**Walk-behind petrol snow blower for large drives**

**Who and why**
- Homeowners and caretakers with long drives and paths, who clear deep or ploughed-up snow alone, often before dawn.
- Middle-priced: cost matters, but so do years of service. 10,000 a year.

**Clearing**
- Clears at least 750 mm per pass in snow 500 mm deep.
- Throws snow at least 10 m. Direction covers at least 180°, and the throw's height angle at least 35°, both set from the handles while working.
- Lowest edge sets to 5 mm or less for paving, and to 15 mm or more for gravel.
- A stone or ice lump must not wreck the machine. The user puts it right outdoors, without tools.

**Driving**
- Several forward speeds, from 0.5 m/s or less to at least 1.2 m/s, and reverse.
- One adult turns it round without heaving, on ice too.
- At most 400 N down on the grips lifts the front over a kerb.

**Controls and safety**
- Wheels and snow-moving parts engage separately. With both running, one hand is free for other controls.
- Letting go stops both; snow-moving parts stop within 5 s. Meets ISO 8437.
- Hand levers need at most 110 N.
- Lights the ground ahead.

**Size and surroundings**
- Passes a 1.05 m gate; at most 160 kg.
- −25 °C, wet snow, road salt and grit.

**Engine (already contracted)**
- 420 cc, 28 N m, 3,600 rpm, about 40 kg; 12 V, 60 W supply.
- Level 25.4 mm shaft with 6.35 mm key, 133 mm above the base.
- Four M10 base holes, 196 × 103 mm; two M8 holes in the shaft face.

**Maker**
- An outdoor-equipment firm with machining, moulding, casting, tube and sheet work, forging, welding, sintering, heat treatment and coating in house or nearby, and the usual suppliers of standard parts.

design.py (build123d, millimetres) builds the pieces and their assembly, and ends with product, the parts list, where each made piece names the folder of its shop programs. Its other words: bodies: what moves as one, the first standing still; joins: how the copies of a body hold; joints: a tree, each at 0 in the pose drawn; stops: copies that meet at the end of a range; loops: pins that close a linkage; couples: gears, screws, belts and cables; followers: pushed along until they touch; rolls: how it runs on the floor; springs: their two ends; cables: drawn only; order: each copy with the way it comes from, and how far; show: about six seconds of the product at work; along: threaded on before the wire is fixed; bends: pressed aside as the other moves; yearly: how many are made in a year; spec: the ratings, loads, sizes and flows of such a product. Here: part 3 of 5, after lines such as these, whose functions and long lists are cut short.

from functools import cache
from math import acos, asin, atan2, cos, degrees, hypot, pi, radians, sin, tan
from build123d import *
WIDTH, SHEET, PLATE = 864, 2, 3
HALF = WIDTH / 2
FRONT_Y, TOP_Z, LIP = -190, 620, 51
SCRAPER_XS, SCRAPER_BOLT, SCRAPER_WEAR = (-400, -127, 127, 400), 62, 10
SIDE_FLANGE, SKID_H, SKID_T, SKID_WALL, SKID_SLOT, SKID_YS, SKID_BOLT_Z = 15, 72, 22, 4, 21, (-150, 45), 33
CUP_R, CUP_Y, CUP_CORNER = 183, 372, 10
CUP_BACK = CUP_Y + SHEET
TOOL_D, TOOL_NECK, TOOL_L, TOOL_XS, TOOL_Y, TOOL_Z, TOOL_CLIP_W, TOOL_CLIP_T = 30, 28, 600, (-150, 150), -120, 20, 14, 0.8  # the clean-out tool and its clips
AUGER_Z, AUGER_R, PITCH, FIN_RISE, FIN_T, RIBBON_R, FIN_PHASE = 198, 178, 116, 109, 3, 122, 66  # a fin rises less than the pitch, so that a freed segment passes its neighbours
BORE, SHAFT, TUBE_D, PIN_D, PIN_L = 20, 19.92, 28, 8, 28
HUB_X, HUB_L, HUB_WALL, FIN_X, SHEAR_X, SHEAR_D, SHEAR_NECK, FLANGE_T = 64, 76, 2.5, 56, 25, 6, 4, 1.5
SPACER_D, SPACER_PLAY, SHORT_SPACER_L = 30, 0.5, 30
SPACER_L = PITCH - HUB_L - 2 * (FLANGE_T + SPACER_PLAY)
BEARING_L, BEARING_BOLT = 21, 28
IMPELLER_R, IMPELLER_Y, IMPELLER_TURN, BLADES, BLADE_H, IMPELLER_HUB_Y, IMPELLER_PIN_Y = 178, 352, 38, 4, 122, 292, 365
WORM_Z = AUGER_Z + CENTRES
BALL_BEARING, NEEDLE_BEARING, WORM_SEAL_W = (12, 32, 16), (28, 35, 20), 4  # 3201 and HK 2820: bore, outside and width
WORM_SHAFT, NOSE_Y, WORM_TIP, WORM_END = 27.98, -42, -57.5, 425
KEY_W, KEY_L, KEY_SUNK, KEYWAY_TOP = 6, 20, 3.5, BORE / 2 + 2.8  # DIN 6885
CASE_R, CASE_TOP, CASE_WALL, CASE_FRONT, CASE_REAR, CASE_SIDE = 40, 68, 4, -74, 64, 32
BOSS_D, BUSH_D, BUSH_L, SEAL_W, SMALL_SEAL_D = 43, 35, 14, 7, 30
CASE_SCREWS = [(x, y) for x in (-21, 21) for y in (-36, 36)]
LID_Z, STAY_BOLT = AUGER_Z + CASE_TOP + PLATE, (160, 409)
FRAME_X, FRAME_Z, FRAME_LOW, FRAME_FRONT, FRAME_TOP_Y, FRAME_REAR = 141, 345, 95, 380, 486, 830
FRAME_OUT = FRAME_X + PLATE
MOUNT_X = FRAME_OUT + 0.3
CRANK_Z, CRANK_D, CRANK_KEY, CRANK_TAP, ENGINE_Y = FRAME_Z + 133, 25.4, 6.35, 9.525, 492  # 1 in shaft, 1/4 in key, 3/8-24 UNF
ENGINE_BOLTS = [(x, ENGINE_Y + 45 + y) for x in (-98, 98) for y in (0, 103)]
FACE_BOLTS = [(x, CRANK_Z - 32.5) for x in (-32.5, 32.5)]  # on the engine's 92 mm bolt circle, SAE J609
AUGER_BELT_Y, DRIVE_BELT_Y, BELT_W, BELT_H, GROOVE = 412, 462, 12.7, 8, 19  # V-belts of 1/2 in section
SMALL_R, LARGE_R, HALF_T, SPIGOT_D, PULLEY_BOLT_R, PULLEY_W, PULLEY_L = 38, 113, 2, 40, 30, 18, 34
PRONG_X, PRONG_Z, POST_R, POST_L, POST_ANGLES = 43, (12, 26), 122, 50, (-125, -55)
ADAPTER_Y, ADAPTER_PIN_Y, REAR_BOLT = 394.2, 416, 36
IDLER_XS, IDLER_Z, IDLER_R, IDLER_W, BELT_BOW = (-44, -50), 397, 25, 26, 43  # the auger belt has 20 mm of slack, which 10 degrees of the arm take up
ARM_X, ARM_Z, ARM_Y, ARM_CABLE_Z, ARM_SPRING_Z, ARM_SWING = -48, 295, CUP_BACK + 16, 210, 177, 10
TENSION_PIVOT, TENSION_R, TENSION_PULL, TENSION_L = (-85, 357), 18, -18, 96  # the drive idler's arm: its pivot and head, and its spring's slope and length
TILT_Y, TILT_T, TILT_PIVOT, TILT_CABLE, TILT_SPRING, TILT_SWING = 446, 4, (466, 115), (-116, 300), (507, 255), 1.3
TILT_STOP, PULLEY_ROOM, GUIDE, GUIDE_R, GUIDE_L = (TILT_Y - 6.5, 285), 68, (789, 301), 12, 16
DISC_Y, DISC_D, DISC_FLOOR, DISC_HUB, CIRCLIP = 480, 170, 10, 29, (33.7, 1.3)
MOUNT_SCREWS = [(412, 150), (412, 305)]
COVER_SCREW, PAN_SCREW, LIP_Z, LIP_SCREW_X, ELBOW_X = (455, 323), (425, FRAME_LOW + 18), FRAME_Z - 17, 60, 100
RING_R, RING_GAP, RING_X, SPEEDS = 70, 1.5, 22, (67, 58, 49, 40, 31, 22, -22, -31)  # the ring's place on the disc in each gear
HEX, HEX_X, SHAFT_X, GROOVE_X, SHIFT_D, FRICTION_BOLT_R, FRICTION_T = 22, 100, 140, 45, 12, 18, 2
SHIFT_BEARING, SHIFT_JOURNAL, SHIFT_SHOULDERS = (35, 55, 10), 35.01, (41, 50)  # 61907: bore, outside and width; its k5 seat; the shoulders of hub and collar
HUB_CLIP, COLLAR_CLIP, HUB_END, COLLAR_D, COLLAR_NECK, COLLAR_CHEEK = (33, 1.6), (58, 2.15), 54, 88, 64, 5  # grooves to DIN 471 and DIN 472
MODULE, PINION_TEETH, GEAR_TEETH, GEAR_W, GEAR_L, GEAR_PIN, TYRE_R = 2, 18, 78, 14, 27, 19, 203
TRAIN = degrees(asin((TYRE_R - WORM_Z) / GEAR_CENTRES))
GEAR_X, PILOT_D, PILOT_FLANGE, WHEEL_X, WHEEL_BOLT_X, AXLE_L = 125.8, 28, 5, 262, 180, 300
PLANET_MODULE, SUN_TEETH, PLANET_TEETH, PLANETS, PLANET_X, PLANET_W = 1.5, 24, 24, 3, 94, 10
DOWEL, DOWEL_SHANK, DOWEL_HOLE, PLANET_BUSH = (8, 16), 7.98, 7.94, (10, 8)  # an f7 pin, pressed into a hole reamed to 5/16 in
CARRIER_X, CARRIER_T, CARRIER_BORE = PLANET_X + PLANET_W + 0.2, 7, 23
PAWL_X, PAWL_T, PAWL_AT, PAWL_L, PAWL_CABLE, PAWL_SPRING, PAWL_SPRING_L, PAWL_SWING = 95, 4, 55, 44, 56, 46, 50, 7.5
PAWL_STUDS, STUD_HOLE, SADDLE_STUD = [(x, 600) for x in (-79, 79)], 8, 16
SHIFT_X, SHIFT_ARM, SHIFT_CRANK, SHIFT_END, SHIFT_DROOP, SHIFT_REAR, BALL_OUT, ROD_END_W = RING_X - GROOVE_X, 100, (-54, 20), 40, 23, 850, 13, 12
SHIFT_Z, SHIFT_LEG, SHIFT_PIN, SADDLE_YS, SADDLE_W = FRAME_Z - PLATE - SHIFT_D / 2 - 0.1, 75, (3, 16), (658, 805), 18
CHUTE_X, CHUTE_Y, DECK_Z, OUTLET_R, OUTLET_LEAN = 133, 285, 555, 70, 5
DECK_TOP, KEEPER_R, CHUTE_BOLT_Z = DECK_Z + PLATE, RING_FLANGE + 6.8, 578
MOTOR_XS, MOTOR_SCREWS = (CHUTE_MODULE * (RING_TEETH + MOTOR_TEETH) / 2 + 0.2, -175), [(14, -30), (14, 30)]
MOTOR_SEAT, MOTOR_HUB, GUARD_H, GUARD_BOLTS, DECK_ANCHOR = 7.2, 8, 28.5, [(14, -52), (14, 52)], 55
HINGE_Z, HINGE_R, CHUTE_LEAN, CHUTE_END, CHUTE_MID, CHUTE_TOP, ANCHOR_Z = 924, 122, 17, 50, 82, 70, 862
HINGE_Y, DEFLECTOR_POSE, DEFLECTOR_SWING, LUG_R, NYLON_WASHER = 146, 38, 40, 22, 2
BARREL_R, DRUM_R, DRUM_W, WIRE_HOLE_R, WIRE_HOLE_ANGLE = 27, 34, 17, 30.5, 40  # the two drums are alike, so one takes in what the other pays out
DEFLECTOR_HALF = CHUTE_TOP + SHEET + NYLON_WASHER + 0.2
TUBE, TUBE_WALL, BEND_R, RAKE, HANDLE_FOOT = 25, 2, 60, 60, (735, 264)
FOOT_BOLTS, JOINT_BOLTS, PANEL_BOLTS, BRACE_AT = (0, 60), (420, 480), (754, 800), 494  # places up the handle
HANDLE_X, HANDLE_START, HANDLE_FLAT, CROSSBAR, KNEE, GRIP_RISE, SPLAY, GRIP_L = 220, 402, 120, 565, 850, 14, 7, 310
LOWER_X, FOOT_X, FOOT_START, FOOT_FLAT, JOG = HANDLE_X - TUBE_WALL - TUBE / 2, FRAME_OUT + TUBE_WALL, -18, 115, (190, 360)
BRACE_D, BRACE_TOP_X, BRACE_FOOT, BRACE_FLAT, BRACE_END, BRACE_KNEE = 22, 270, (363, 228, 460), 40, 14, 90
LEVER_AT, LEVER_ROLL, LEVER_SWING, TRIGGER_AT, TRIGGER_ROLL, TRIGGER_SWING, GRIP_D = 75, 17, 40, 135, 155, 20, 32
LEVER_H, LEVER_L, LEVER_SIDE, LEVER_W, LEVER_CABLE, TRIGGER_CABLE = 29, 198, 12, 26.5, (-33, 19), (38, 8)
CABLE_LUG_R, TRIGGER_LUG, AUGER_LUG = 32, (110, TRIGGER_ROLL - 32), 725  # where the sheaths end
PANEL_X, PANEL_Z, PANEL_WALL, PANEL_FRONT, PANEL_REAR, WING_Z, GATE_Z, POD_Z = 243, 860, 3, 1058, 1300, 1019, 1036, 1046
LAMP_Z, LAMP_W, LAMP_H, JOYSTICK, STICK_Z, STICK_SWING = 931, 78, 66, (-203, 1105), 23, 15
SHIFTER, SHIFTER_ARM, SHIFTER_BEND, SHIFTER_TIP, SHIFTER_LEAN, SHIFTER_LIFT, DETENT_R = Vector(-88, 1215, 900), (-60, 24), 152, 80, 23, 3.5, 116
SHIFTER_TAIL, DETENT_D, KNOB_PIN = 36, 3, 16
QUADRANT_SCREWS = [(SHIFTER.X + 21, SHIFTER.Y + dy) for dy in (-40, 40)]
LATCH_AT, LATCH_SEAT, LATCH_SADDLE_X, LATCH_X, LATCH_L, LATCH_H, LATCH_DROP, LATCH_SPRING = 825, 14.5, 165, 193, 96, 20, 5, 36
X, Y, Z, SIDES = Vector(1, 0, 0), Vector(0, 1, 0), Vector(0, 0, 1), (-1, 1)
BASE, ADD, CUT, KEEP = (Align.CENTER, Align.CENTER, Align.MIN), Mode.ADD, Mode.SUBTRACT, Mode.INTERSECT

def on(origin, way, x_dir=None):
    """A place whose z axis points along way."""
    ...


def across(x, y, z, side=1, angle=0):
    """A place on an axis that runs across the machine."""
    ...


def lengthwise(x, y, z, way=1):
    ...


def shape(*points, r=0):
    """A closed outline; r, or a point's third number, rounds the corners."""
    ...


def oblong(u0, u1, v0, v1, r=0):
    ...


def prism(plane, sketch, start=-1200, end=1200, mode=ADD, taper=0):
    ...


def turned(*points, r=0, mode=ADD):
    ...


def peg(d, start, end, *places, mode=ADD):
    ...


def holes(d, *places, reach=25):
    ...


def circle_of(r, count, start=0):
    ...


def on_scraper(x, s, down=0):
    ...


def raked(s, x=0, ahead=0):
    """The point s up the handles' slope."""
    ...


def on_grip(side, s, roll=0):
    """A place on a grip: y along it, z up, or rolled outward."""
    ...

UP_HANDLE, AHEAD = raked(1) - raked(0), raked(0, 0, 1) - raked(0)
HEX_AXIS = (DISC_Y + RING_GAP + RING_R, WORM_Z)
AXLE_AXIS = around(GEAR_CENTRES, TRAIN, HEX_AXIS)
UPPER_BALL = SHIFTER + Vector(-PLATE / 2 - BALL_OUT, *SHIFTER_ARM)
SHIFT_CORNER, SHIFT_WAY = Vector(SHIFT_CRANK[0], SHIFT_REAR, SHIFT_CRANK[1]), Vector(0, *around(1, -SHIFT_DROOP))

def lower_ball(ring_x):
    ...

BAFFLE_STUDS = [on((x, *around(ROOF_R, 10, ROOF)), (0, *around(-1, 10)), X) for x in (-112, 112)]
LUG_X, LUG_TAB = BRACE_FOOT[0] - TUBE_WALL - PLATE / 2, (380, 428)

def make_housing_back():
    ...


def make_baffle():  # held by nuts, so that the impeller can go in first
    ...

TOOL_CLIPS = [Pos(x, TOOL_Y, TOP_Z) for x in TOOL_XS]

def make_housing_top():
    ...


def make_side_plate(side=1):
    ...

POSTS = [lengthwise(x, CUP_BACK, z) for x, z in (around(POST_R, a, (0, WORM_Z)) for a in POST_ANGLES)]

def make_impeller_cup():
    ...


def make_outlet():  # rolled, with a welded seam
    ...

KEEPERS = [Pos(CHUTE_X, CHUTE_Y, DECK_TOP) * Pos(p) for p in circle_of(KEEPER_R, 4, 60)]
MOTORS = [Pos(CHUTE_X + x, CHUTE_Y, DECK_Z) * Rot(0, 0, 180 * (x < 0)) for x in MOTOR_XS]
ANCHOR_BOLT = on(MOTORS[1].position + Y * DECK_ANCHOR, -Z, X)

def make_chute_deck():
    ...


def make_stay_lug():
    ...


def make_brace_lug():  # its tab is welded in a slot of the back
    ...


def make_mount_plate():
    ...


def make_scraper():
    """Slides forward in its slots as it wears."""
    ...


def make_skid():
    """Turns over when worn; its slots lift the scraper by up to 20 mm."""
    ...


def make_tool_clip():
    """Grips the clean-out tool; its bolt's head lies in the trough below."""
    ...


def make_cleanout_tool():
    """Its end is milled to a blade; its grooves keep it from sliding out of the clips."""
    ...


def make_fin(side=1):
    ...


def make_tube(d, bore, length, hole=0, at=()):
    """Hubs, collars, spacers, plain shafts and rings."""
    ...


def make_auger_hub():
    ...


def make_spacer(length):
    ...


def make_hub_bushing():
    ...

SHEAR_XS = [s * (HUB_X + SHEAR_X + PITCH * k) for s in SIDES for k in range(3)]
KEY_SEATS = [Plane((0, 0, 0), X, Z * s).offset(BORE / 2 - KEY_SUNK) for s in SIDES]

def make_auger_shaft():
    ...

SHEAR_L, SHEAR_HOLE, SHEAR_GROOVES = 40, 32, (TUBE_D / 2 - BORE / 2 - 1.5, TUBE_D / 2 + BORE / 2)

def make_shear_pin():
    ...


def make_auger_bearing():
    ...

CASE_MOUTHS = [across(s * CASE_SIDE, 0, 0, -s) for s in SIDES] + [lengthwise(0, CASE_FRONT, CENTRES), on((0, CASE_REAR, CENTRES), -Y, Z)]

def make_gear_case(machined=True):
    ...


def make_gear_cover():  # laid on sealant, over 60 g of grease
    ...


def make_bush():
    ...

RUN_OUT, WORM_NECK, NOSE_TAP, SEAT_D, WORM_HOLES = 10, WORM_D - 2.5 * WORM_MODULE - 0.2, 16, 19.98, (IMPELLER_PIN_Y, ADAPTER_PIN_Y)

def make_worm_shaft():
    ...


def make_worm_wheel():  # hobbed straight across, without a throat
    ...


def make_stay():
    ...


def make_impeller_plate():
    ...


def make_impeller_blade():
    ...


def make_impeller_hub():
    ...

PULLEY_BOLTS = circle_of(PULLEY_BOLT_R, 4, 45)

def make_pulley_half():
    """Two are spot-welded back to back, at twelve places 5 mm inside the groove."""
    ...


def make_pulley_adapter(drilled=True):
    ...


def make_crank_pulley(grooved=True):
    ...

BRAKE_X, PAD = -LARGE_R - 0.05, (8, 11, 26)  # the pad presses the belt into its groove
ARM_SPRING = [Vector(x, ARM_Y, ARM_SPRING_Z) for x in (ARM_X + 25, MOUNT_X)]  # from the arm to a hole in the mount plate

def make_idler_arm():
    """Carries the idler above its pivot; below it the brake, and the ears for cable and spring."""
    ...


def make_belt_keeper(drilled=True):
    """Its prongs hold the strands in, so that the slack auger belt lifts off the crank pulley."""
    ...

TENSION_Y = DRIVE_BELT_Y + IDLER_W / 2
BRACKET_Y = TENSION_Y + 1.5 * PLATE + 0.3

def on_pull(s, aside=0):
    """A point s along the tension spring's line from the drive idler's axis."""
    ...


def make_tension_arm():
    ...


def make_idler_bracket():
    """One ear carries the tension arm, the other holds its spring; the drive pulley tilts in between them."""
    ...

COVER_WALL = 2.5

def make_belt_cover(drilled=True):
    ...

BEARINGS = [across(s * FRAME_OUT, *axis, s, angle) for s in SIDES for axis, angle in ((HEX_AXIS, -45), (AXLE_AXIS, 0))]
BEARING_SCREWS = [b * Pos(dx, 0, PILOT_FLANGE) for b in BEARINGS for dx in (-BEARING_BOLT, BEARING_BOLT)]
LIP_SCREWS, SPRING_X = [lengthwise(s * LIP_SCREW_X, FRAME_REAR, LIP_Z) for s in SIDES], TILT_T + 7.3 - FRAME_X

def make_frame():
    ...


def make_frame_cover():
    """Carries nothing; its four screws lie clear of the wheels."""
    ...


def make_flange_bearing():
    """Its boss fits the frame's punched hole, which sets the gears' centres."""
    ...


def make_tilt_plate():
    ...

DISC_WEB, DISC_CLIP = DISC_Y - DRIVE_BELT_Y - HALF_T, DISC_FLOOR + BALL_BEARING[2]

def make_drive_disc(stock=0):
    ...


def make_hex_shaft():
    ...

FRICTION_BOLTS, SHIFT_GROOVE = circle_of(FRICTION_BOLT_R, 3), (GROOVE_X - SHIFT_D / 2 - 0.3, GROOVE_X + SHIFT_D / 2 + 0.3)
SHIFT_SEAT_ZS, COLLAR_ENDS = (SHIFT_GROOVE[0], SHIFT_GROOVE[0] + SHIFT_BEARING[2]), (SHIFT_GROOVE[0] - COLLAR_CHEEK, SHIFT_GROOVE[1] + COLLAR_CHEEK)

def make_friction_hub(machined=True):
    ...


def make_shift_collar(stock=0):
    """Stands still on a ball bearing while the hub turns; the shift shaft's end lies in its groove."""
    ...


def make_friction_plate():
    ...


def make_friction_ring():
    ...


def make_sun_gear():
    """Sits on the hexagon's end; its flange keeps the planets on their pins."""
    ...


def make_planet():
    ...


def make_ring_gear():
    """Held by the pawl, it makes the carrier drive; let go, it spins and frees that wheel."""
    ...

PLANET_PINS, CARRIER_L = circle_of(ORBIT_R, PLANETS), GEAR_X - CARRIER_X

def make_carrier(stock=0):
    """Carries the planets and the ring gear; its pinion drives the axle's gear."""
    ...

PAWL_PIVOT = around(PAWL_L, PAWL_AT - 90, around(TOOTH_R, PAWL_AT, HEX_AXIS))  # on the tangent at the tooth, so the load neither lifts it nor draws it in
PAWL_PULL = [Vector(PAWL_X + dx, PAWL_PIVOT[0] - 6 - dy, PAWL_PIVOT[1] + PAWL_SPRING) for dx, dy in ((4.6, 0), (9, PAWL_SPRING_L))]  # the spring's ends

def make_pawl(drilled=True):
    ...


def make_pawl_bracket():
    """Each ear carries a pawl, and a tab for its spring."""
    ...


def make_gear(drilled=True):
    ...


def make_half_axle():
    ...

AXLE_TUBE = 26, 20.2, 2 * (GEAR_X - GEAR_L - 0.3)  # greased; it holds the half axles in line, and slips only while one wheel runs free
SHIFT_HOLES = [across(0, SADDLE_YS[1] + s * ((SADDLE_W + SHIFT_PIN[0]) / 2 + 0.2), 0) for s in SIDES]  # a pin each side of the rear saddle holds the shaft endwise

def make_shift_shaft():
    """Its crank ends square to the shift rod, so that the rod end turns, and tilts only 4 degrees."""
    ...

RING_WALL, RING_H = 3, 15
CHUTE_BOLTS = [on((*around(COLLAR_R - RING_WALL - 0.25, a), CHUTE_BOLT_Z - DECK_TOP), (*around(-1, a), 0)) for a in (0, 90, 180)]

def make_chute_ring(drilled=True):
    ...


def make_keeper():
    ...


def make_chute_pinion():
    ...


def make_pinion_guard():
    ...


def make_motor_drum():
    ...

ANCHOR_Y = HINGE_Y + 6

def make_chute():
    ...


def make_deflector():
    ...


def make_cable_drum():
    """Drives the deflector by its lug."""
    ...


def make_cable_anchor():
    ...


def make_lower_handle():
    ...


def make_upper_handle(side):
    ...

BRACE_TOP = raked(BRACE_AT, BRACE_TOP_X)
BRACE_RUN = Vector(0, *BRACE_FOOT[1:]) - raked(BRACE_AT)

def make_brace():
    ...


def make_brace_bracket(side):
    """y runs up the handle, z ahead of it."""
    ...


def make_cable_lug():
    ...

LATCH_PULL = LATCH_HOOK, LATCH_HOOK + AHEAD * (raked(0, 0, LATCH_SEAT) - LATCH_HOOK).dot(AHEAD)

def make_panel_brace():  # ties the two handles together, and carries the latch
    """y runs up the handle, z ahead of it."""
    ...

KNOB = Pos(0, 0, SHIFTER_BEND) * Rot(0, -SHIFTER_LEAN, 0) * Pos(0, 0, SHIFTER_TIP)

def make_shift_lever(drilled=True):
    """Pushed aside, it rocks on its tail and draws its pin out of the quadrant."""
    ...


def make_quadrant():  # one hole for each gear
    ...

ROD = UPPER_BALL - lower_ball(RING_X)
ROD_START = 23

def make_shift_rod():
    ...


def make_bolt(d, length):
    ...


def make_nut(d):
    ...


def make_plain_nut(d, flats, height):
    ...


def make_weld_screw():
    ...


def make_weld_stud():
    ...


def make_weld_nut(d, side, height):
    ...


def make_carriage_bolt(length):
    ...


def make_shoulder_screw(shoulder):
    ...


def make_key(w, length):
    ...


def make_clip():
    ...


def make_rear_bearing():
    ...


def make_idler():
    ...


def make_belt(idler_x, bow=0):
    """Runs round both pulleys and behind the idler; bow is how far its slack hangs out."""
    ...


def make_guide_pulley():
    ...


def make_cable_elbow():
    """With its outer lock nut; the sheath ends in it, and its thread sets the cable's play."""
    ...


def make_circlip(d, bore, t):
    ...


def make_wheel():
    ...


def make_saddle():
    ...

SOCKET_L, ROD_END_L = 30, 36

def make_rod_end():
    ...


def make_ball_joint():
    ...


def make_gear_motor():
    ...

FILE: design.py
def make_engine():
    """A 420 cc engine: block, crankshaft, fan housing, tank, filler cap, oil cap, muffler, its guard, and the starter's button."""
    face, tank_y = ENGINE_Y, ENGINE_Y + 5
    with BuildPart() as block:
        prism(Plane.XZ, oblong(-114, 114, FRAME_Z, 589, 8), -760, -face)
        prism(Plane.XZ, Pos(0, CRANK_Z) * Rot(0, 0, 20) * oblong(100, 250, -55, 55, 10), -690, -540)
        for r in range(125, 240, 22):  # cooling fins
            prism(Plane.XZ, Pos(0, CRANK_Z) * Rot(0, 0, 20) * oblong(r, r + 6, -68, 62), -705, -525)
        peg(60, -12, 0, lengthwise(0, face, CRANK_Z))
        peg(80, 10, 150, lengthwise(-145, face, 544))  # starter motor
        peg(30.2, -12, 40, lengthwise(0, face, CRANK_Z), mode=CUT)
        peg(10, FRAME_Z, FRAME_Z + 25, *ENGINE_BOLTS, mode=CUT)
        peg(8, 0, 20, *[lengthwise(x, face, z) for x, z in FACE_BOLTS], mode=CUT)
    end, shoulder = CRANK_END, DRIVE_BELT_Y + PULLEY_W / 2
    with BuildPart() as crankshaft:
        peg(CRANK_D, end, shoulder, lengthwise(0, 0, CRANK_Z))
        peg(30, shoulder, face + 39.9, lengthwise(0, 0, CRANK_Z))
        peg(CRANK_TAP, end, end + 30, lengthwise(0, 0, CRANK_Z), mode=CUT)
        add(CRANK_KEYWAY * make_key(CRANK_KEY, 60), mode=CUT)
    with BuildPart() as fan:
        peg(250, 760, 830, lengthwise(0, 0, CRANK_Z))
        peg(180, 830, 872, lengthwise(0, 0, CRANK_Z))
        fillet(fan.edges().filter_by(GeomType.CIRCLE).sort_by(Axis.Y)[-1], 14)
        prism(Plane.XY, oblong(-14, 14, 840, 866, 6), CRANK_Z + 85, CRANK_Z + 125)
        prism(Plane.XY, oblong(-50, 50, 838, 868, 12), CRANK_Z + 125, CRANK_Z + 145)
    with BuildPart() as tank:
        rows = (589, 9, 22), (608, 1, 1), (672, 0, 0), (762, 3, 2), (782, 10, 24), (793, 18, 70)
        loft([Pos(0, 0, z) * oblong(-177 + side, 55 - side, tank_y + front, 755 - side, 20) for z, side, front in rows], ruled=True)
        prism(Plane.XY, oblong(-185, 59, tank_y - 4, 759, 22), 672, 687)
        prism(Plane.XY, oblong(-118, 2, 0, 690, 20), 787, 800, CUT)
        for x in (-142, 14):
            prism(Plane.XY, oblong(x - 4, x + 4, 0, tank_y), 676, 684, CUT)
        peg(22, -6, 5, *ENGINE_SCREWS[:2], mode=CUT)
        peg(40, 0, 210, OIL_CAP, mode=CUT)
        peg(16, 0, 20, STARTER_BUTTON, mode=CUT)
    with BuildPart() as cap:
        turned((0, 0), (44, 0), (42, 26, 8), (0, 28))
        peg(18, 0, 30, *circle_of(47, 8, 10), mode=CUT)
    with BuildPart() as oil_cap:
        turned((0, 0), (7, 0), (7, 171), (19, 171, 3), (19, 200, 6), (0, 200))
    with BuildPart() as muffler:
        prism(Plane.XZ, oblong(135, 270, 600, 745, 25), -640, -face - 14)
        peg(40, 570, 600, (170, 590))
    with BuildPart() as guard:
        for inset, mode in ((0, ADD), (3, CUT)):
            loft([Pos(0, 0, z - inset) * oblong(100 + inset, 292 - side - inset, face + 2 + side + inset, 668 - inset, 24 - inset) for z, side in ((555, 0), (768, 0), (800, 20))], ruled=True, mode=mode)
        for x in range(253, 120, -25):
            for z0, z1 in ((592, 664), (702, 736), (768, 784)):
                prism(Plane.XZ, oblong(x - 7, x + 7, z0, z1, 6.5), -face - 22, -face, CUT)
        prism(Plane.XY, oblong(59, 100, 560, 660), 680, 750)
    return block.part, crankshaft.part, fan.part, tank.part, cap.part, oil_cap.part, muffler.part - block.part, guard.part - block.part


CRANK_END = AUGER_BELT_Y - PULLEY_W / 2 + 1
CRANK_KEYWAY = on((0, (AUGER_BELT_Y + DRIVE_BELT_Y) / 2, CRANK_Z + CRANK_D / 2 - 3.5), Z, Y)
ENGINE_SCREWS = [lengthwise(x, ENGINE_Y + y, z, -1) for x, y, z in ((-144, 5, 636), (19, 5, 636), (241, -4, 685))]
OIL_CAP, STARTER_BUTTON, ALTERNATOR = (62, ENGINE_Y + 21, 589), across(-175, 540, 658, -1), Vector(-125, 795, CRANK_Z)


def make_lamp():
    w, h = LAMP_W / 2 - 0.1, LAMP_H / 2 - 0.1
    with BuildPart() as reflector:
        prism(Plane.XY, oblong(-w, w, -h, h, 4), -34, 0)
        prism(Plane.XY, oblong(-w - 3, w + 3, -h - 3, h + 3, 6), 0, 2)
        prism(Plane.XZ, shape((-w - 0.7, -3.2), (-w + 1, -12), (w - 1, -12), (w + 0.7, -3.2)), -8, 8)  # catches
        loft([Pos(0, 0, z) * oblong(-a, a, -b, b, 5) for z, a, b in ((2, w - 2, h - 2), (-14, w - 9, h - 11), (-28, 13, 11))], ruled=True, mode=CUT)
    with BuildPart() as lens:
        prism(Plane.XY, oblong(-w - 3, w + 3, -h - 3, h + 3, 6), 2, 5)
    with BuildPart() as bulb:
        turned((0, -28), (9, -28), (9, -22), (6, -22), (6, -5, 5), (0, -5))
    return reflector.part, lens.part, bulb.part


def make_joystick():
    with BuildPart() as switch:
        prism(Plane.XY, oblong(-13, 13, -13, 13, 2), -32, -PANEL_WALL)
        peg(16, -PANEL_WALL, 10)
        turned((0, 8), (7.5, 8), (7.5, 18, 2), (5.5, 28), (0, 28))
        with Locations((0, 0, STICK_Z)):
            Sphere(4.55, mode=CUT)
            Cone(3.12, 3.12 + 6 * tan(radians(STICK_SWING)), 6, align=BASE, mode=CUT)
    with BuildPart() as nut:
        turned((8, 0), (13.5, 0), (12.5, 7, 2), (8, 7))
    with BuildPart() as stick:
        turned((0, STICK_Z), (3, STICK_Z), (3, 29.5), (5.5, 31), (7.8, 50, 3), (0, 50))
        with Locations((0, 0, STICK_Z)):
            Sphere(4.5)
    return switch.part, nut.part, stick.part


def make_shift_knob():
    with BuildPart() as knob:
        turned((0, -30), (7.5, -30), (8.5, -15), (23, -9, 8), (23, 12, 12), (8, 19, 20), (0, 19))
        prism(Plane.XY, oblong(-PLATE / 2 - 0.1, PLATE / 2 + 0.1, -6.3, 6.3), -30, 0.2, CUT)
        holes(DETENT_D, on((0, 0, -KNOB_PIN), X))
    return knob.part


def make_wing_knob():
    with BuildPart() as knob:
        peg(19, 0, 26)
        prism(Plane.XZ, shape((-33, 18, 1), (33, 18, 1), (33, 26, 3), (0, 35, 20), (-33, 26, 3)), -7, 7)
        peg(8, 0, 30, mode=CUT)
    return knob.part


GRIP_AT = 194

def make_grip():
    with BuildPart() as grip:
        turned((TUBE / 2 - 0.6, GRIP_AT), (GRIP_D / 2, GRIP_AT, 1), (GRIP_D / 2, GRIP_L + 4, 5), (0, GRIP_L + 4), (0, GRIP_L), (TUBE / 2 - 0.6, GRIP_L))
    return grip.part


def make_cable_tie():
    with BuildPart() as tie:
        peg(TUBE + 3, -4, 4)
        prism(Plane.XY, oblong(-18, 22, -4, 4, 1), -5, 5)
        holes(TUBE)
    return tie.part


# ---- Places ----

FLIP, WASHER, SKID_WASHER, NOSE_WASHER, CRANK_WASHER = Rot(180, 0, 0), 1.6, 2, 3, 6


def behind(places, grip):
    """Where the nuts sit."""
    return [p * Pos(0, 0, -grip) * FLIP for p in places]


def copies(piece, places):
    return [p * piece for p in places]


WORM, CASE = on((0, 0, WORM_Z), Y, -Z), Pos(0, 0, AUGER_Z)
IMPELLER = lengthwise(0, IMPELLER_Y, WORM_Z, -1) * Rot(0, 0, IMPELLER_TURN)
HUBS = [across(s * (HUB_X + PITCH * k), 0, AUGER_Z, s, 90) for s in SIDES for k in range(3)]
LEFT_FINS, RIGHT_FINS = [[across(s * (HUB_X + FIN_X + PITCH * k), 0, AUGER_Z, 1, FIN_PHASE + 90 * (s < 0) + a) for k in range(3) for a in (0, 180)] for s in SIDES]
SHEAR_PINS = [Pos(x, 0, AUGER_Z + TUBE_D / 2) for x in SHEAR_XS]
AUGER_ENDS = [across(s * HALF, 0, AUGER_Z, -s, 90) for s in SIDES]
WORM_PINS = [WORM * on((-PIN_L / 2, 0, y), X) for y in WORM_HOLES]
NOSE = WORM * Pos(0, 0, NOSE_Y) * FLIP
HEX_AT, AXLE_AT = [lambda x, side=1, angle=0, axis=axis: across(side * x, *axis, side, TRAIN + angle) for axis in (HEX_AXIS, AXLE_AXIS)]
GEARS, SUNS, CARRIERS = [AXLE_AT(GEAR_X, s) * FLIP for s in SIDES], [HEX_AT(PLANET_X, s) for s in SIDES], [HEX_AT(CARRIER_X, s) for s in SIDES]
GEAR_PINS, PLANET_SEATS = [g * on((-PIN_L / 2, 0, GEAR_PIN), X) for g in GEARS], [sun * Pos(p) for sun in SUNS for p in PLANET_PINS]

PAWLS = [across(s * (PAWL_X + 0.25 + PAWL_T / 2), *PAWL_PIVOT) for s in SIDES]
PAWL_SPRINGS = [[Vector(s * p.X, p.Y, p.Z) for p in PAWL_PULL] for s in SIDES]
FRICTION, DISC = HEX_AT(-RING_X, -1), lengthwise(0, DISC_Y, WORM_Z, -1)
SADDLES = [*[on((SHIFT_X, y, FRAME_Z - PLATE), -Z, X) for y in SADDLE_YS], *[on(raked(LATCH_AT, s * LATCH_SADDLE_X, LATCH_SEAT), -AHEAD, UP_HANDLE) for s in SIDES]]
STUDS = [*[on((*p, FRAME_Z - PLATE), -Z) for p in PAWL_STUDS], *[saddle * Pos(p) for saddle in SADDLES for p in circle_of(SADDLE_STUD, 2)]]
STUD_WASHERS = [p * Pos(0, 0, PLATE if k < len(PAWL_STUDS) else SHEET) for k, p in enumerate(STUDS)]
CHUTE, RING = Pos(CHUTE_X, CHUTE_Y), Pos(CHUTE_X, CHUTE_Y, DECK_TOP + 0.1)
HINGE = Pos(CHUTE_X, HINGE_Y, HINGE_Z)
DEFLECTOR, DRUM = HINGE * Rot(0, 0, 180) * Rot(90 - DEFLECTOR_POSE, 0, 0), HINGE * across(-DEFLECTOR_HALF - SHEET, 0, 0, -1, 180)
IDLERS = [lengthwise(x, y, IDLER_Z) for x, y in zip(IDLER_XS, (AUGER_BELT_Y, DRIVE_BELT_Y))]
GUIDE_AT = across(-FRAME_X, *GUIDE)
CABLE_LUGS = [*[on_grip(s, *TRIGGER_LUG) * Rot(90, 0, 0) for s in SIDES], on(raked(AUGER_LUG, HANDLE_X), -UP_HANDLE, -X)]
ELBOWS = [*[on((s * ELBOW_X, FRAME_REAR, LIP_Z), Y, (s, 0, 2)) for s in SIDES], across(-MOUNT_X - PLATE, ARM_Y, ARM_CABLE_Z, -1, 30)]
ELBOW_NUTS = behind(ELBOWS, PLATE)
WELD_NUTS = [*[across(s * FRAME_X, *p, -s) for s in SIDES for p in (COVER_SCREW, PAN_SCREW)], *behind(LIP_SCREWS, PLATE),
             *[p * Rot(0, 0, 45 * (k % 4 < 2)) for k, p in enumerate(behind(BEARING_SCREWS, PILOT_FLANGE + PLATE))], *behind(POSTS, SHEET)]
MOUNT_NUTS = [across(s * FRAME_X, *p, -s) for s in SIDES for p in MOUNT_SCREWS]
ANCHORS = [Pos(CHUTE_X - CHUTE_MID - SHEET, ANCHOR_Y, ANCHOR_Z), on(ANCHOR_BOLT.position + Z * PLATE, Y, -Z)]
MOTOR_HUBS = [m * Pos(0, 0, MOTOR_SEAT) for m in MOTORS]
LEVERS = [on_grip(s, LEVER_AT, LEVER_ROLL) * Rot(LEVER_SWING, 0, 0) for s in SIDES]
TRIGGERS = [on_grip(s, TRIGGER_AT, TRIGGER_ROLL) * Rot(TRIGGER_SWING, 0, 0) for s in SIDES]
CAMS = [lever * across(-s * (LEVER_W / 2 + SHEET + PLATE / 2), 0, 0) for lever, s in zip(LEVERS, SIDES)]
ROD_WAY, BALL = ROD.normalized(), on(UPPER_BALL, -X, Z)
SOCKET, ROD_BALL = on(UPPER_BALL, -X + ROD_WAY * ROD_WAY.X, -ROD_WAY), on(lower_ball(RING_X), SHIFT_WAY)
ROD_END = on(ROD_BALL.position, SHIFT_WAY - ROD_WAY * ROD_WAY.dot(SHIFT_WAY), ROD_WAY)
HANDLE_PLANE = on(raked(0), AHEAD, X)
TILT_PULL = Vector(SPRING_X, *TILT_SPRING), Vector(SPRING_X, TILT_SPRING[0], FRAME_Z - PLATE)
TENSION_ENDS = [Vector(x, BRACKET_Y, z) for x, z in (on_pull(TENSION_R), on_pull(TENSION_R + TENSION_L))]
SHIFT_SPRING = 20.4
SHIFT_SEAT = Pos(SHIFTER) * across(-PLATE / 2, 0, 0, -1)
SPRINGS = {  # wire, outside, coils, free and fitted length, ends
    "Idler spring": (1.6, 14, 64, 127, (ARM_SPRING[1] - ARM_SPRING[0]).length, "hooks"),
    "Tilt spring": (2.2, 14, 22, 69, (TILT_PULL[1] - TILT_PULL[0]).length, "hooks"),
    "Tension spring": (1.6, 12, 30, 66, TENSION_L, "hooks"),
    "Pawl spring": (1.1, 9, 20, 36, (PAWL_PULL[1] - PAWL_PULL[0]).length, "hooks"),
    "Latch spring": (0.9, 8, 16, 26, (LATCH_PULL[1] - LATCH_PULL[0]).length, "hooks"),
    "Shift spring": (1.8, 14, 5, 27, SHIFT_SPRING, "closed")}


def make_spring(name):
    wire, outside, _, _, length, _ = SPRINGS[name]
    return make_tube(outside, outside - 2 * wire, length)


# Bolts with locknuts: thread, length, grip and places
BOLTS = {
    "Scraper": (8, 20, PLATE + SHEET, [on_scraper(x, SCRAPER_BOLT) for x in SCRAPER_XS]),
    "Skid": (8, 20, SHEET + SKID_WALL + SKID_WASHER, [across(s * HALF, y, SKID_BOLT_Z, -s) for s in SIDES for y in SKID_YS]),
    "Rear bearing": (8, 20, SHEET + 3, [lengthwise(0, CUP_Y, WORM_Z + dz, -1) for dz in (-REAR_BOLT, REAR_BOLT)]),
    "Anchor": (8, 20, SHEET + PLATE, [across(CHUTE_X - CHUTE_MID, ANCHOR_Y, ANCHOR_Z)]),
    "Deck anchor": (8, 20, 2 * PLATE, [ANCHOR_BOLT]),
    "Hinge": (8, 35, 2 * SHEET + NYLON_WASHER + 0.7 + DRUM_W, [across(CHUTE_X + s * CHUTE_TOP, HINGE_Y, HINGE_Z, -s) for s in SIDES]),
    "Auger bearing": (6, 16, SHEET + 4, [across(s * (HALF + SHEET), 0, AUGER_Z + dz, s) for s in SIDES for dz in (-BEARING_BOLT, BEARING_BOLT)]),
    "Stay": (8, 20, 2 * PLATE, [across(-PLATE, *STAY_BOLT, -1)]),
    "Tool clip": (6, 16, SHEET + TOOL_CLIP_T, [p * Pos(0, 0, TOOL_CLIP_T) for p in TOOL_CLIPS]),
    "Idler": (8, 40, IDLER_W + PLATE, [IDLERS[0] * Pos(0, 0, IDLER_W / 2), IDLERS[1] * FLIP * Pos(0, 0, IDLER_W / 2)]),
    "Keeper": (6, 20, RING_WALL + 3.4 + PLATE, [p * Pos(0, 0, RING_WALL + 3.4) for p in KEEPERS]),
    "Guard": (6, 16, WASHER + COVER_WALL + PLATE, [MOTORS[0] * Pos(*p, PLATE + COVER_WALL + WASHER) for p in GUARD_BOLTS]),
    "Quadrant": (6, 16, WASHER + PANEL_WALL + PLATE, [Pos(*p, GATE_Z + WASHER) for p in QUADRANT_SCREWS]),
    "Wheel": (8, 45, 30, [AXLE_AT(WHEEL_BOLT_X, s) * on((15, 0, 0), X) for s in SIDES]),
    "Chute": (6, 16, RING_WALL + SHEET + 0.45, [Pos(CHUTE_X, CHUTE_Y, DECK_TOP) * p for p in CHUTE_BOLTS]),
    "Foot": (8, 20, PLATE + 2 * TUBE_WALL, [across(*raked(at, s * FRAME_X), -s) for s in SIDES for at in FOOT_BOLTS]),
    "Handle": (8, 45, TUBE + 2 * TUBE_WALL + PLATE, [across(*raked(at, s * (LOWER_X - TUBE / 2)), -s) for s in SIDES for at in JOINT_BOLTS]),
    "Brace": (8, 20, 2 * TUBE_WALL + PLATE, [across(s * (x + TUBE_WALL), y, z, s) for s in SIDES for x, y, z in (BRACE_TOP, BRACE_FOOT)]),
    "Panel": (6, 50, PANEL_X - 0.5 - HANDLE_X + TUBE / 2 + PLATE, [across(*raked(at, s * (PANEL_X - 0.5)), s) for s in SIDES for at in PANEL_BOLTS]),
    "Lever": (6, 45, LEVER_W + 2 * SHEET + PLATE + 0.2, [p * across(s * (LEVER_W / 2 + SHEET + 0.1), 0, 0, s) for p, s in zip(LEVERS, SIDES)]),
    "Trigger": (6, 40, LEVER_W + 2 * SHEET + 0.2, [p * across(-s * (LEVER_W / 2 + SHEET + 0.1), 0, 0, -s) for p, s in zip(TRIGGERS, SIDES)])}
CARRIAGE = "Scraper", "Skid", "Rear bearing", "Anchor", "Deck anchor", "Hinge"
# Shoulder screws with locknuts: shoulder, grip and places
PIVOTS = {
    "Arm pivot": (3.5, SHEET, [lengthwise(ARM_X, CUP_BACK + 3.5, ARM_Z)]),
    "Tilt pivot": (4.5, PLATE, [across(s * (FRAME_X - 4.5), *TILT_PIVOT, -s) for s in SIDES]),
    "Tilt stop": (GUIDE_L, PLATE, [across(GUIDE_L - FRAME_X, *TILT_STOP)]),
    "Guide pivot": (GUIDE_L, PLATE, [GUIDE_AT * Pos(0, 0, GUIDE_L)]),
    "Tension pivot": (3.5, PLATE, [lengthwise(TENSION_PIVOT[0], TENSION_Y - 0.2, TENSION_PIVOT[1], -1)]),
    "Pawl pivot": (4.5, PLATE, [across(s * (PAWL_X + 4.5), *PAWL_PIVOT, s) for s in SIDES]),
    "Shift pivot": (25, PLATE, [SHIFT_SEAT * Pos(0, 0, 25 - PLATE)])}
# Screws in tapped holes and weld nuts: thread, length and places. They, and the engine's, the motors' and the disc's bolts, are set with thread locker
SCREWS = {
    "Cover": (6, 16, [Pos(x, y, LID_Z + PLATE * (x < 0)) for x, y in CASE_SCREWS]),
    "Pulley": (6, 12, [p * Pos(b) for p in (WORM * Pos(0, 0, AUGER_BELT_Y + HALF_T), DISC * Pos(0, 0, DISC_WEB + 2 * HALF_T)) for b in PULLEY_BOLTS]),
    "Friction": (6, 12, [FRICTION * Pos(x, y, -FRICTION_T) * FLIP for x, y, _ in FRICTION_BOLTS]),
    "Nose": (6, 16, [NOSE * Pos(0, 0, BALL_BEARING[2] + NOSE_WASHER)]),
    "Belt keeper": (8, 16, [lengthwise(x, ENGINE_Y - PLATE, z, -1) for x, z in FACE_BOLTS]),
    "Bearing": (6, 16, BEARING_SCREWS),
    "Rod end": (8, 25, [ROD_BALL * Pos(0, 0, ROD_END_W / 2)]),
    "Pan": (6, 12, [*[across(s * (MOUNT_X + SHEET), *PAN_SCREW, s) for s in SIDES], *[p * Pos(0, 0, SHEET) for p in LIP_SCREWS]]),
    "Mount": (8, 16, [across(s * (MOUNT_X + PLATE), *p, s) for s in SIDES for p in MOUNT_SCREWS]),
    "Belt cover": (6, 16, [across(s * (FRAME_OUT + 2.7 + WASHER), *COVER_SCREW, s) for s in SIDES])}
MOTOR_BOLTS = [m * Pos(*p, PLATE) for m in MOTORS for p in MOTOR_SCREWS]
MOUNTING = [on((*p, FRAME_Z - PLATE), -Z) for p in ENGINE_BOLTS]


def bolts(name):
    d, length, _, places = BOLTS[name]
    return copies(make_carriage_bolt(length) if name in CARRIAGE else make_bolt(d, length), places)


def nuts(name, count=None):
    d, _, grip, places = BOLTS[name]
    return copies(make_nut(d), behind(places[:count], grip))


def pivots(name):
    return copies(make_shoulder_screw(PIVOTS[name][0]), PIVOTS[name][2])


def pivot_nuts(name):
    shoulder, grip, places = PIVOTS[name]
    return copies(make_nut(6), behind(places, shoulder + grip))


def screws(name):
    return copies(make_bolt(*SCREWS[name][:2]), SCREWS[name][2])

if __name__ == "__main__":
    block, crankshaft, fan, tank, filler_cap, oil_cap, muffler, guard = make_engine()
    (rear_bearing, rear_ring), (idler_sleeve, idler_wheel), (rim, tyre) = make_rear_bearing(), make_idler(), make_wheel()
    (stud, socket), (motor, motor_shaft), (reflector, lens, bulb), (switch, switch_nut, stick) = make_ball_joint(), make_gear_motor(), make_lamp(), make_joystick()
    (rod_ball, rod_end), wheels, joystick = make_rod_end(), [AXLE_AT(WHEEL_X, s) for s in SIDES], Pos(*JOYSTICK, WING_Z)
    assembly = Compound(children=[
        Location() * make_housing_back(),  # Housing back-1
        Location() * make_housing_top(),  # Housing top-1
        Location() * make_side_plate(-1),  # Left side plate-1
        Location() * make_side_plate(1),  # Right side plate-1
        Location() * make_impeller_cup(),  # Impeller cup-1
        Location() * make_outlet(),  # Outlet-1
        Location() * make_chute_deck(),  # Chute deck-1
        Location() * make_baffle(),  # Baffle-1
        *copies(make_weld_screw(), [p * Pos(0, 0, -SHEET) for p in BAFFLE_STUDS]),  # Baffle stud
        *copies(make_nut(5), [p * Pos(0, 0, SHEET) for p in BAFFLE_STUDS]),  # Baffle nut
        Location() * make_stay_lug(),  # Stay lug-1
        *copies(make_brace_lug(), [Pos(s * LUG_X, 0, 0) for s in SIDES]),  # Brace lug
        *copies(make_mount_plate(), [Pos(-MOUNT_X - PLATE, 0, 0), Pos(MOUNT_X, 0, 0)]),  # Mount plate
        on_scraper(0, 0, PLATE) * make_scraper(),  # Scraper-1
        *copies(make_skid(), [on((s * (HALF + SHEET), 0, SKID_H / 2), X * s, Y) for s in SIDES]),  # Skid
        *copies(make_tube(24, 8.4, SKID_WASHER), behind(BOLTS["Skid"][3], SHEET + SKID_WALL)),  # Skid washer
        *copies(make_tool_clip(), TOOL_CLIPS),  # Tool clip
        across(0, TOOL_Y, TOP_Z + TOOL_Z) * make_cleanout_tool(),  # Cleanout tool-1
        *copies(make_auger_bearing(), AUGER_ENDS),  # Auger bearing
        CASE * make_auger_shaft(),  # Auger shaft-1
        *copies(Box(KEY_L, KEY_W, KEY_W, align=BASE), [CASE * seat.location for seat in KEY_SEATS]),  # Wheel key
        across(0, 0, AUGER_Z, 1, 90) * make_worm_wheel(),  # Worm wheel-1

        *copies(make_auger_hub(), HUBS),  # Auger hub
        *copies(make_fin(-1), LEFT_FINS),  # Left fin
        *copies(make_fin(1), RIGHT_FINS),  # Right fin
        *copies(make_hub_bushing(), [h * end for h in HUBS for end in (Pos(), Pos(0, 0, HUB_L) * FLIP)]),  # Hub bushing
        *copies(make_spacer(SHORT_SPACER_L), behind(HUBS[::3], FLANGE_T)),  # Short spacer
        *copies(make_spacer(SPACER_L), [h * Pos(0, 0, HUB_L + FLANGE_T + SPACER_PLAY) for h in HUBS]),  # Spacer
        *copies(make_shear_pin(), SHEAR_PINS),  # Shear pin
        *copies(make_clip(), [p * Pos(0, 0, -SHEAR_HOLE) * Rot(0, 0, 180 * (p.position.X < 0)) * Rot(-34.2, 0, 0) for p in SHEAR_PINS]),  # Pin clip
        CASE * make_gear_case(),  # Gear case-1
        CASE * Pos(0, 0, CASE_TOP) * make_gear_cover(),  # Gear cover-1
        *copies(make_bush(), [CASE * m * Pos(0, 0, SEAL_W) for m in CASE_MOUTHS[:2]]),  # Bush
        CASE * CASE_MOUTHS[3] * Pos(0, 0, WORM_SEAL_W) * make_tube(NEEDLE_BEARING[1], NEEDLE_BEARING[0] + 0.02, NEEDLE_BEARING[2]),  # Needle bearing-1
        CASE * CASE_MOUTHS[3] * make_tube(BUSH_D, WORM_SHAFT, WORM_SEAL_W),  # Worm seal-1
        NOSE * make_tube(BALL_BEARING[1], 18.1, BALL_BEARING[2]),  # Nose bearing-1
        NOSE * make_tube(18, BALL_BEARING[0], BALL_BEARING[2]),  # Nose bearing ring-1
        NOSE * Pos(0, 0, BALL_BEARING[2]) * make_tube(17, 6.4, NOSE_WASHER),  # Nose washer-1
        CASE * CASE_MOUTHS[0] * make_tube(BUSH_D, SHAFT, SEAL_W),  # Lip seal-1
        CASE * CASE_MOUTHS[1] * make_tube(SMALL_SEAL_D, SHAFT, SEAL_W),  # Small lip seal-1
        CASE * CASE_MOUTHS[2] * make_tube(BUSH_D, 0, SEAL_W),  # Case plug-1
        Location() * make_stay(),  # Stay-1
        WORM * make_worm_shaft(),  # Worm shaft-1
        WORM * Pos(0, 0, IMPELLER_HUB_Y) * make_impeller_hub(),  # Impeller hub-1
        IMPELLER * make_impeller_plate(),  # Impeller plate-1
        *copies(make_impeller_blade(), [IMPELLER * Rot(0, 0, 360 * k / BLADES) for k in range(BLADES)]),  # Impeller blade
        *copies(make_tube(PIN_D, 5, PIN_L), WORM_PINS + GEAR_PINS),  # Spring pin
        lengthwise(0, CUP_BACK, WORM_Z) * rear_bearing,  # Rear bearing-1
        lengthwise(0, CUP_BACK, WORM_Z) * rear_ring,  # Rear bearing ring-1
        WORM * Pos(0, 0, ADAPTER_Y) * make_pulley_adapter(),  # Pulley adapter-1
        *copies(make_pulley_half(), [p * turn for p in (WORM * Pos(0, 0, AUGER_BELT_Y), DISC * Pos(0, 0, DISC_WEB + HALF_T)) for turn in (FLIP, Pos())]),  # Pulley half
        Location() * make_idler_arm(),  # Idler arm-1
        Pos(BRAKE_X - PAD[0] / 2, AUGER_BELT_Y, WORM_Z) * Box(*PAD),  # Brake pad-1
        *copies(idler_sleeve, IDLERS),  # Idler sleeve
        *copies(idler_wheel, IDLERS),  # Idler wheel
        on(ARM_SPRING[0], X) * make_spring("Idler spring"),  # Idler spring-1
        Location() * make_idler_bracket(),  # Idler bracket-1
        Location() * make_tension_arm(),  # Tension arm-1
        on(TENSION_ENDS[0], TENSION_ENDS[1] - TENSION_ENDS[0]) * make_spring("Tension spring"),  # Tension spring-1
        Location() * make_belt_keeper(),  # Belt keeper-1
        *copies(make_shoulder_screw(POST_L), [p * Pos(0, 0, POST_L) for p in POSTS]),  # Belt post
        lengthwise(0, AUGER_BELT_Y, WORM_Z, -1) * make_belt(IDLER_XS[0], BELT_BOW),  # Auger belt-1
        lengthwise(0, DRIVE_BELT_Y, WORM_Z, -1) * make_belt(IDLER_XS[1]),  # Drive belt-1
        *copies(make_crank_pulley(), [on((0, y - s * PULLEY_W / 2, CRANK_Z), Y * s, Z) for y, s in ((AUGER_BELT_Y, 1), (DRIVE_BELT_Y, -1))]),  # Crank pulley
        CRANK_KEYWAY * make_key(CRANK_KEY, 60),  # Crank key-1
        lengthwise(0, AUGER_BELT_Y - PULLEY_W / 2, CRANK_Z, -1) * make_tube(34, 10, CRANK_WASHER),  # Crank washer-1
        lengthwise(0, AUGER_BELT_Y - PULLEY_W / 2 - CRANK_WASHER, CRANK_Z, -1) * make_bolt(CRANK_TAP, 25.4),  # Crank bolt-1
        Location() * make_belt_cover(),  # Belt cover-1
        Location() * block,  # Engine-1
        Location() * crankshaft,  # Crankshaft-1
        Location() * fan,  # Fan housing-1
        Location() * tank,  # Fuel tank-1
        Pos(-58, 610, 787) * filler_cap,  # Filler cap-1
        Pos(OIL_CAP) * oil_cap,  # Oil cap-1
        Location() * muffler,  # Muffler-1
        Location() * guard,  # Muffler guard-1
        *copies(make_tube(14, 0, 5), [p * Pos(0, 0, -6) for p in ENGINE_SCREWS]),  # Engine screw
        STARTER_BUTTON * make_tube(16, 0, 12),  # Starter button-1
        across(*ALTERNATOR, -1) * Box(20, 14, 12, align=BASE),  # Alternator socket-1
        *copies(make_bolt(10, 20), MOUNTING),  # Engine bolt
        Location() * make_frame(),  # Frame-1
        *copies(make_weld_nut(6, 10, 5), WELD_NUTS),  # Weld nut
        *copies(make_weld_nut(8, 14, 6.5), MOUNT_NUTS),  # Mount nut
        Location() * make_frame_cover(),  # Frame cover-1
        *copies(make_flange_bearing(), BEARINGS),  # Flange bearing
        Location() * make_tilt_plate(),  # Tilt plate-1
        on(TILT_PULL[0], Z) * make_spring("Tilt spring"),  # Tilt spring-1
        GUIDE_AT * make_guide_pulley(),  # Guide pulley-1
        *copies(make_cable_elbow(), ELBOWS),  # Cable elbow
        *copies(make_plain_nut(6, 10, 3), ELBOW_NUTS),  # Elbow nut
        DISC * make_drive_disc(),  # Drive disc-1
        DISC * Pos(0, 0, DISC_FLOOR) * make_tube(BALL_BEARING[1], 18.1, BALL_BEARING[2]),  # Disc bearing-1
        DISC * Pos(0, 0, DISC_FLOOR) * make_tube(18, BALL_BEARING[0], BALL_BEARING[2]),  # Disc bearing ring-1
        DISC * Pos(0, 0, DISC_CLIP + 0.05) * make_circlip(CIRCLIP[0], 27.5, 1.2),  # Circlip-1
        DISC * Pos(0, 0, DISC_CLIP) * make_tube(18, 12.2, DISC_Y - DISC_CLIP - TILT_Y - TILT_T),  # Disc spacer-1
        DISC * Pos(0, 0, DISC_FLOOR) * FLIP * make_bolt(12, 30),  # Disc bolt-1
        lengthwise(0, TILT_Y, WORM_Z, -1) * make_plain_nut(12, 18, 6),  # Disc nut-1
        HEX_AT(0) * make_hex_shaft(),  # Hexagon shaft-1
        FRICTION * make_friction_hub(),  # Friction hub-1
        *copies(make_friction_plate(), [FRICTION, FRICTION * FLIP]),  # Friction plate
        FRICTION * make_friction_ring(),  # Friction ring-1
        FRICTION * make_shift_collar(),  # Shift collar-1
        FRICTION * Pos(0, 0, SHIFT_SEAT_ZS[0]) * make_tube(SHIFT_BEARING[1], 45.1, SHIFT_BEARING[2]),  # Shift bearing-1
        FRICTION * Pos(0, 0, SHIFT_SEAT_ZS[0]) * make_tube(45, SHIFT_BEARING[0], SHIFT_BEARING[2]),  # Shift bearing ring-1
        FRICTION * Pos(0, 0, SHIFT_SEAT_ZS[0] - 0.05) * FLIP * make_circlip(COLLAR_CLIP[0], 48.5, 2),  # Collar circlip-1
        FRICTION * Pos(0, 0, SHIFT_SEAT_ZS[1] + 0.05) * make_circlip(40.5, HUB_CLIP[0], 1.5),  # Hub circlip-1
        *copies(make_sun_gear(), SUNS),  # Sun gear
        *copies(make_planet(), PLANET_SEATS),  # Planet
        *copies(make_tube(PLANET_BUSH[0] + 0.04, DOWEL[0] + 0.04, PLANET_BUSH[1]), [p * Pos(0, 0, 1.5) for p in PLANET_SEATS]),  # Planet bush
        *copies(make_tube(DOWEL_SHANK, 0, DOWEL[1]), [p * Pos(0, 0, CARRIER_X + CARRIER_T - DOWEL[1] - PLANET_X) for p in PLANET_SEATS]),  # Planet pin
        *copies(make_ring_gear(), [HEX_AT(PLANET_X, s, 80) for s in SIDES]),  # Ring gear
        *copies(make_carrier(), CARRIERS),  # Carrier
        *copies(make_tube(CARRIER_BORE + 0.04, BORE, 20), [p * Pos(0, 0, 0.8) for p in CARRIERS]),  # Carrier bush
        Location() * make_pawl_bracket(),  # Pawl bracket-1
        *copies(make_pawl(), PAWLS),  # Pawl
        *copies(make_spring("Pawl spring"), [on(start, end - start) for start, end in PAWL_SPRINGS]),  # Pawl spring
        *copies(make_gear(), GEARS),  # Gear
        *copies(make_half_axle(), [AXLE_AT(0, s) for s in SIDES]),  # Half axle
        AXLE_AT(-AXLE_TUBE[2] / 2) * make_tube(*AXLE_TUBE),  # Axle tube-1
        *copies(rim, wheels),  # Rim
        *copies(tyre, wheels),  # Tyre
        Pos(SHIFT_X, 0, SHIFT_Z) * make_shift_shaft(),  # Shift shaft-1

        *copies(make_tube(SHIFT_PIN[0], 1.8, SHIFT_PIN[1]), [Pos(SHIFT_X - SHIFT_PIN[1] / 2, 0, SHIFT_Z) * p for p in SHIFT_HOLES]),  # Shift pin
        *copies(make_saddle(), SADDLES),  # Saddle
        *copies(make_weld_stud(), STUDS),  # Weld stud
        *copies(make_tube(12, 6.4, WASHER), STUD_WASHERS),  # Stud washer
        *copies(make_nut(6), [p * Pos(0, 0, WASHER) for p in STUD_WASHERS]),  # Stud nut
        ROD_BALL * rod_ball,  # Rod end ball-1
        ROD_END * rod_end,  # Rod end-1
        BALL * stud,  # Ball stud-1
        SOCKET * socket,  # Ball socket-1
        *copies(make_nut(8), behind([BALL], BALL_OUT + PLATE)),  # Ball nut
        on(ROD_BALL.position + ROD_WAY * ROD_START, ROD_WAY) * make_shift_rod(),  # Shift rod-1
        *copies(make_plain_nut(8, 13, 4), [ROD_END * on(X * ROD_END_L, X), SOCKET * on(X * SOCKET_L, X)]),  # Rod nut
        Pos(SHIFTER) * make_shift_lever(),  # Shift lever-1
        Pos(SHIFTER) * across(-PLATE / 2 - 0.8, 0, DETENT_R) * make_tube(DETENT_D, 1.8, 6),  # Detent pin-1
        SHIFT_SEAT * Pos(0, 0, SHIFT_SPRING) * make_tube(16, 8.4, WASHER),  # Shift washer-1
        SHIFT_SEAT * make_spring("Shift spring"),  # Shift spring-1
        Pos(SHIFTER) * KNOB * make_shift_knob(),  # Shift knob-1
        Pos(SHIFTER) * KNOB * on((-8, 0, -KNOB_PIN), X) * make_tube(DETENT_D, 1.8, 16),  # Knob pin-1
        Pos(SHIFTER) * make_quadrant(),  # Quadrant-1
        RING * make_chute_ring(),  # Chute ring-1
        *copies(make_keeper(), KEEPERS),  # Keeper
        MOTORS[0] * motor,  # Gear motor-1
        MOTORS[1] * motor,  # Deflector motor-1
        MOTORS[0] * motor_shaft,  # Motor shaft-1
        MOTORS[1] * motor_shaft,  # Deflector shaft-1
        *copies(make_bolt(6, 12), MOTOR_BOLTS),  # Motor bolt
        MOTOR_HUBS[0] * make_chute_pinion(),  # Chute pinion-1
        MOTOR_HUBS[1] * make_motor_drum(),  # Motor drum-1

        *copies(make_tube(12, 6.4, WASHER), [*[p * Pos(0, 0, MOTOR_HUB) for p in MOTOR_HUBS], *[p * Pos(0, 0, -WASHER) for p in BOLTS["Guard"][3]]]),  # Washer
        *copies(make_nut(6), [p * Pos(0, 0, MOTOR_HUB + WASHER) for p in MOTOR_HUBS]),  # Shaft nut
        MOTORS[0] * make_pinion_guard(),  # Pinion guard-1
        CHUTE * make_chute(),  # Chute-1
        DEFLECTOR * make_deflector(),  # Deflector-1
        DRUM * make_cable_drum(),  # Cable drum-1
        *copies(make_cable_anchor(), ANCHORS),  # Cable anchor
        HINGE * across(DEFLECTOR_HALF + SHEET, 0, 0) * make_tube(24, 8.4, NYLON_WASHER),  # Knob washer-1
        *copies(make_tube(24, 8.4, NYLON_WASHER), [HINGE * across(s * (CHUTE_TOP + SHEET + 0.1), 0, 0, s) for s in SIDES]),  # Hinge washer
        HINGE * across(DEFLECTOR_HALF + SHEET + NYLON_WASHER, 0, 0, 1, 90) * make_wing_knob(),  # Wing knob-1
        Location() * make_lower_handle(),  # Lower handle-1
        Location() * make_upper_handle(-1),  # Left handle-1
        Location() * make_upper_handle(1),  # Right handle-1
        *copies(make_cable_lug(), CABLE_LUGS),  # Cable lug
        HANDLE_PLANE * make_panel_brace(),  # Panel brace-1
        HANDLE_PLANE * make_brace_bracket(-1),  # Left bracket-1
        HANDLE_PLANE * make_brace_bracket(1),  # Right bracket-1
        *copies(make_brace(), [on(raked(BRACE_AT, s * BRACE_TOP_X), (X * s).cross(BRACE_RUN), X * s) for s in SIDES]),  # Brace
        *copies(make_cable_tie(), [on(raked(612, s * HANDLE_X), UP_HANDLE, -X * s) for s in SIDES]),  # Cable tie
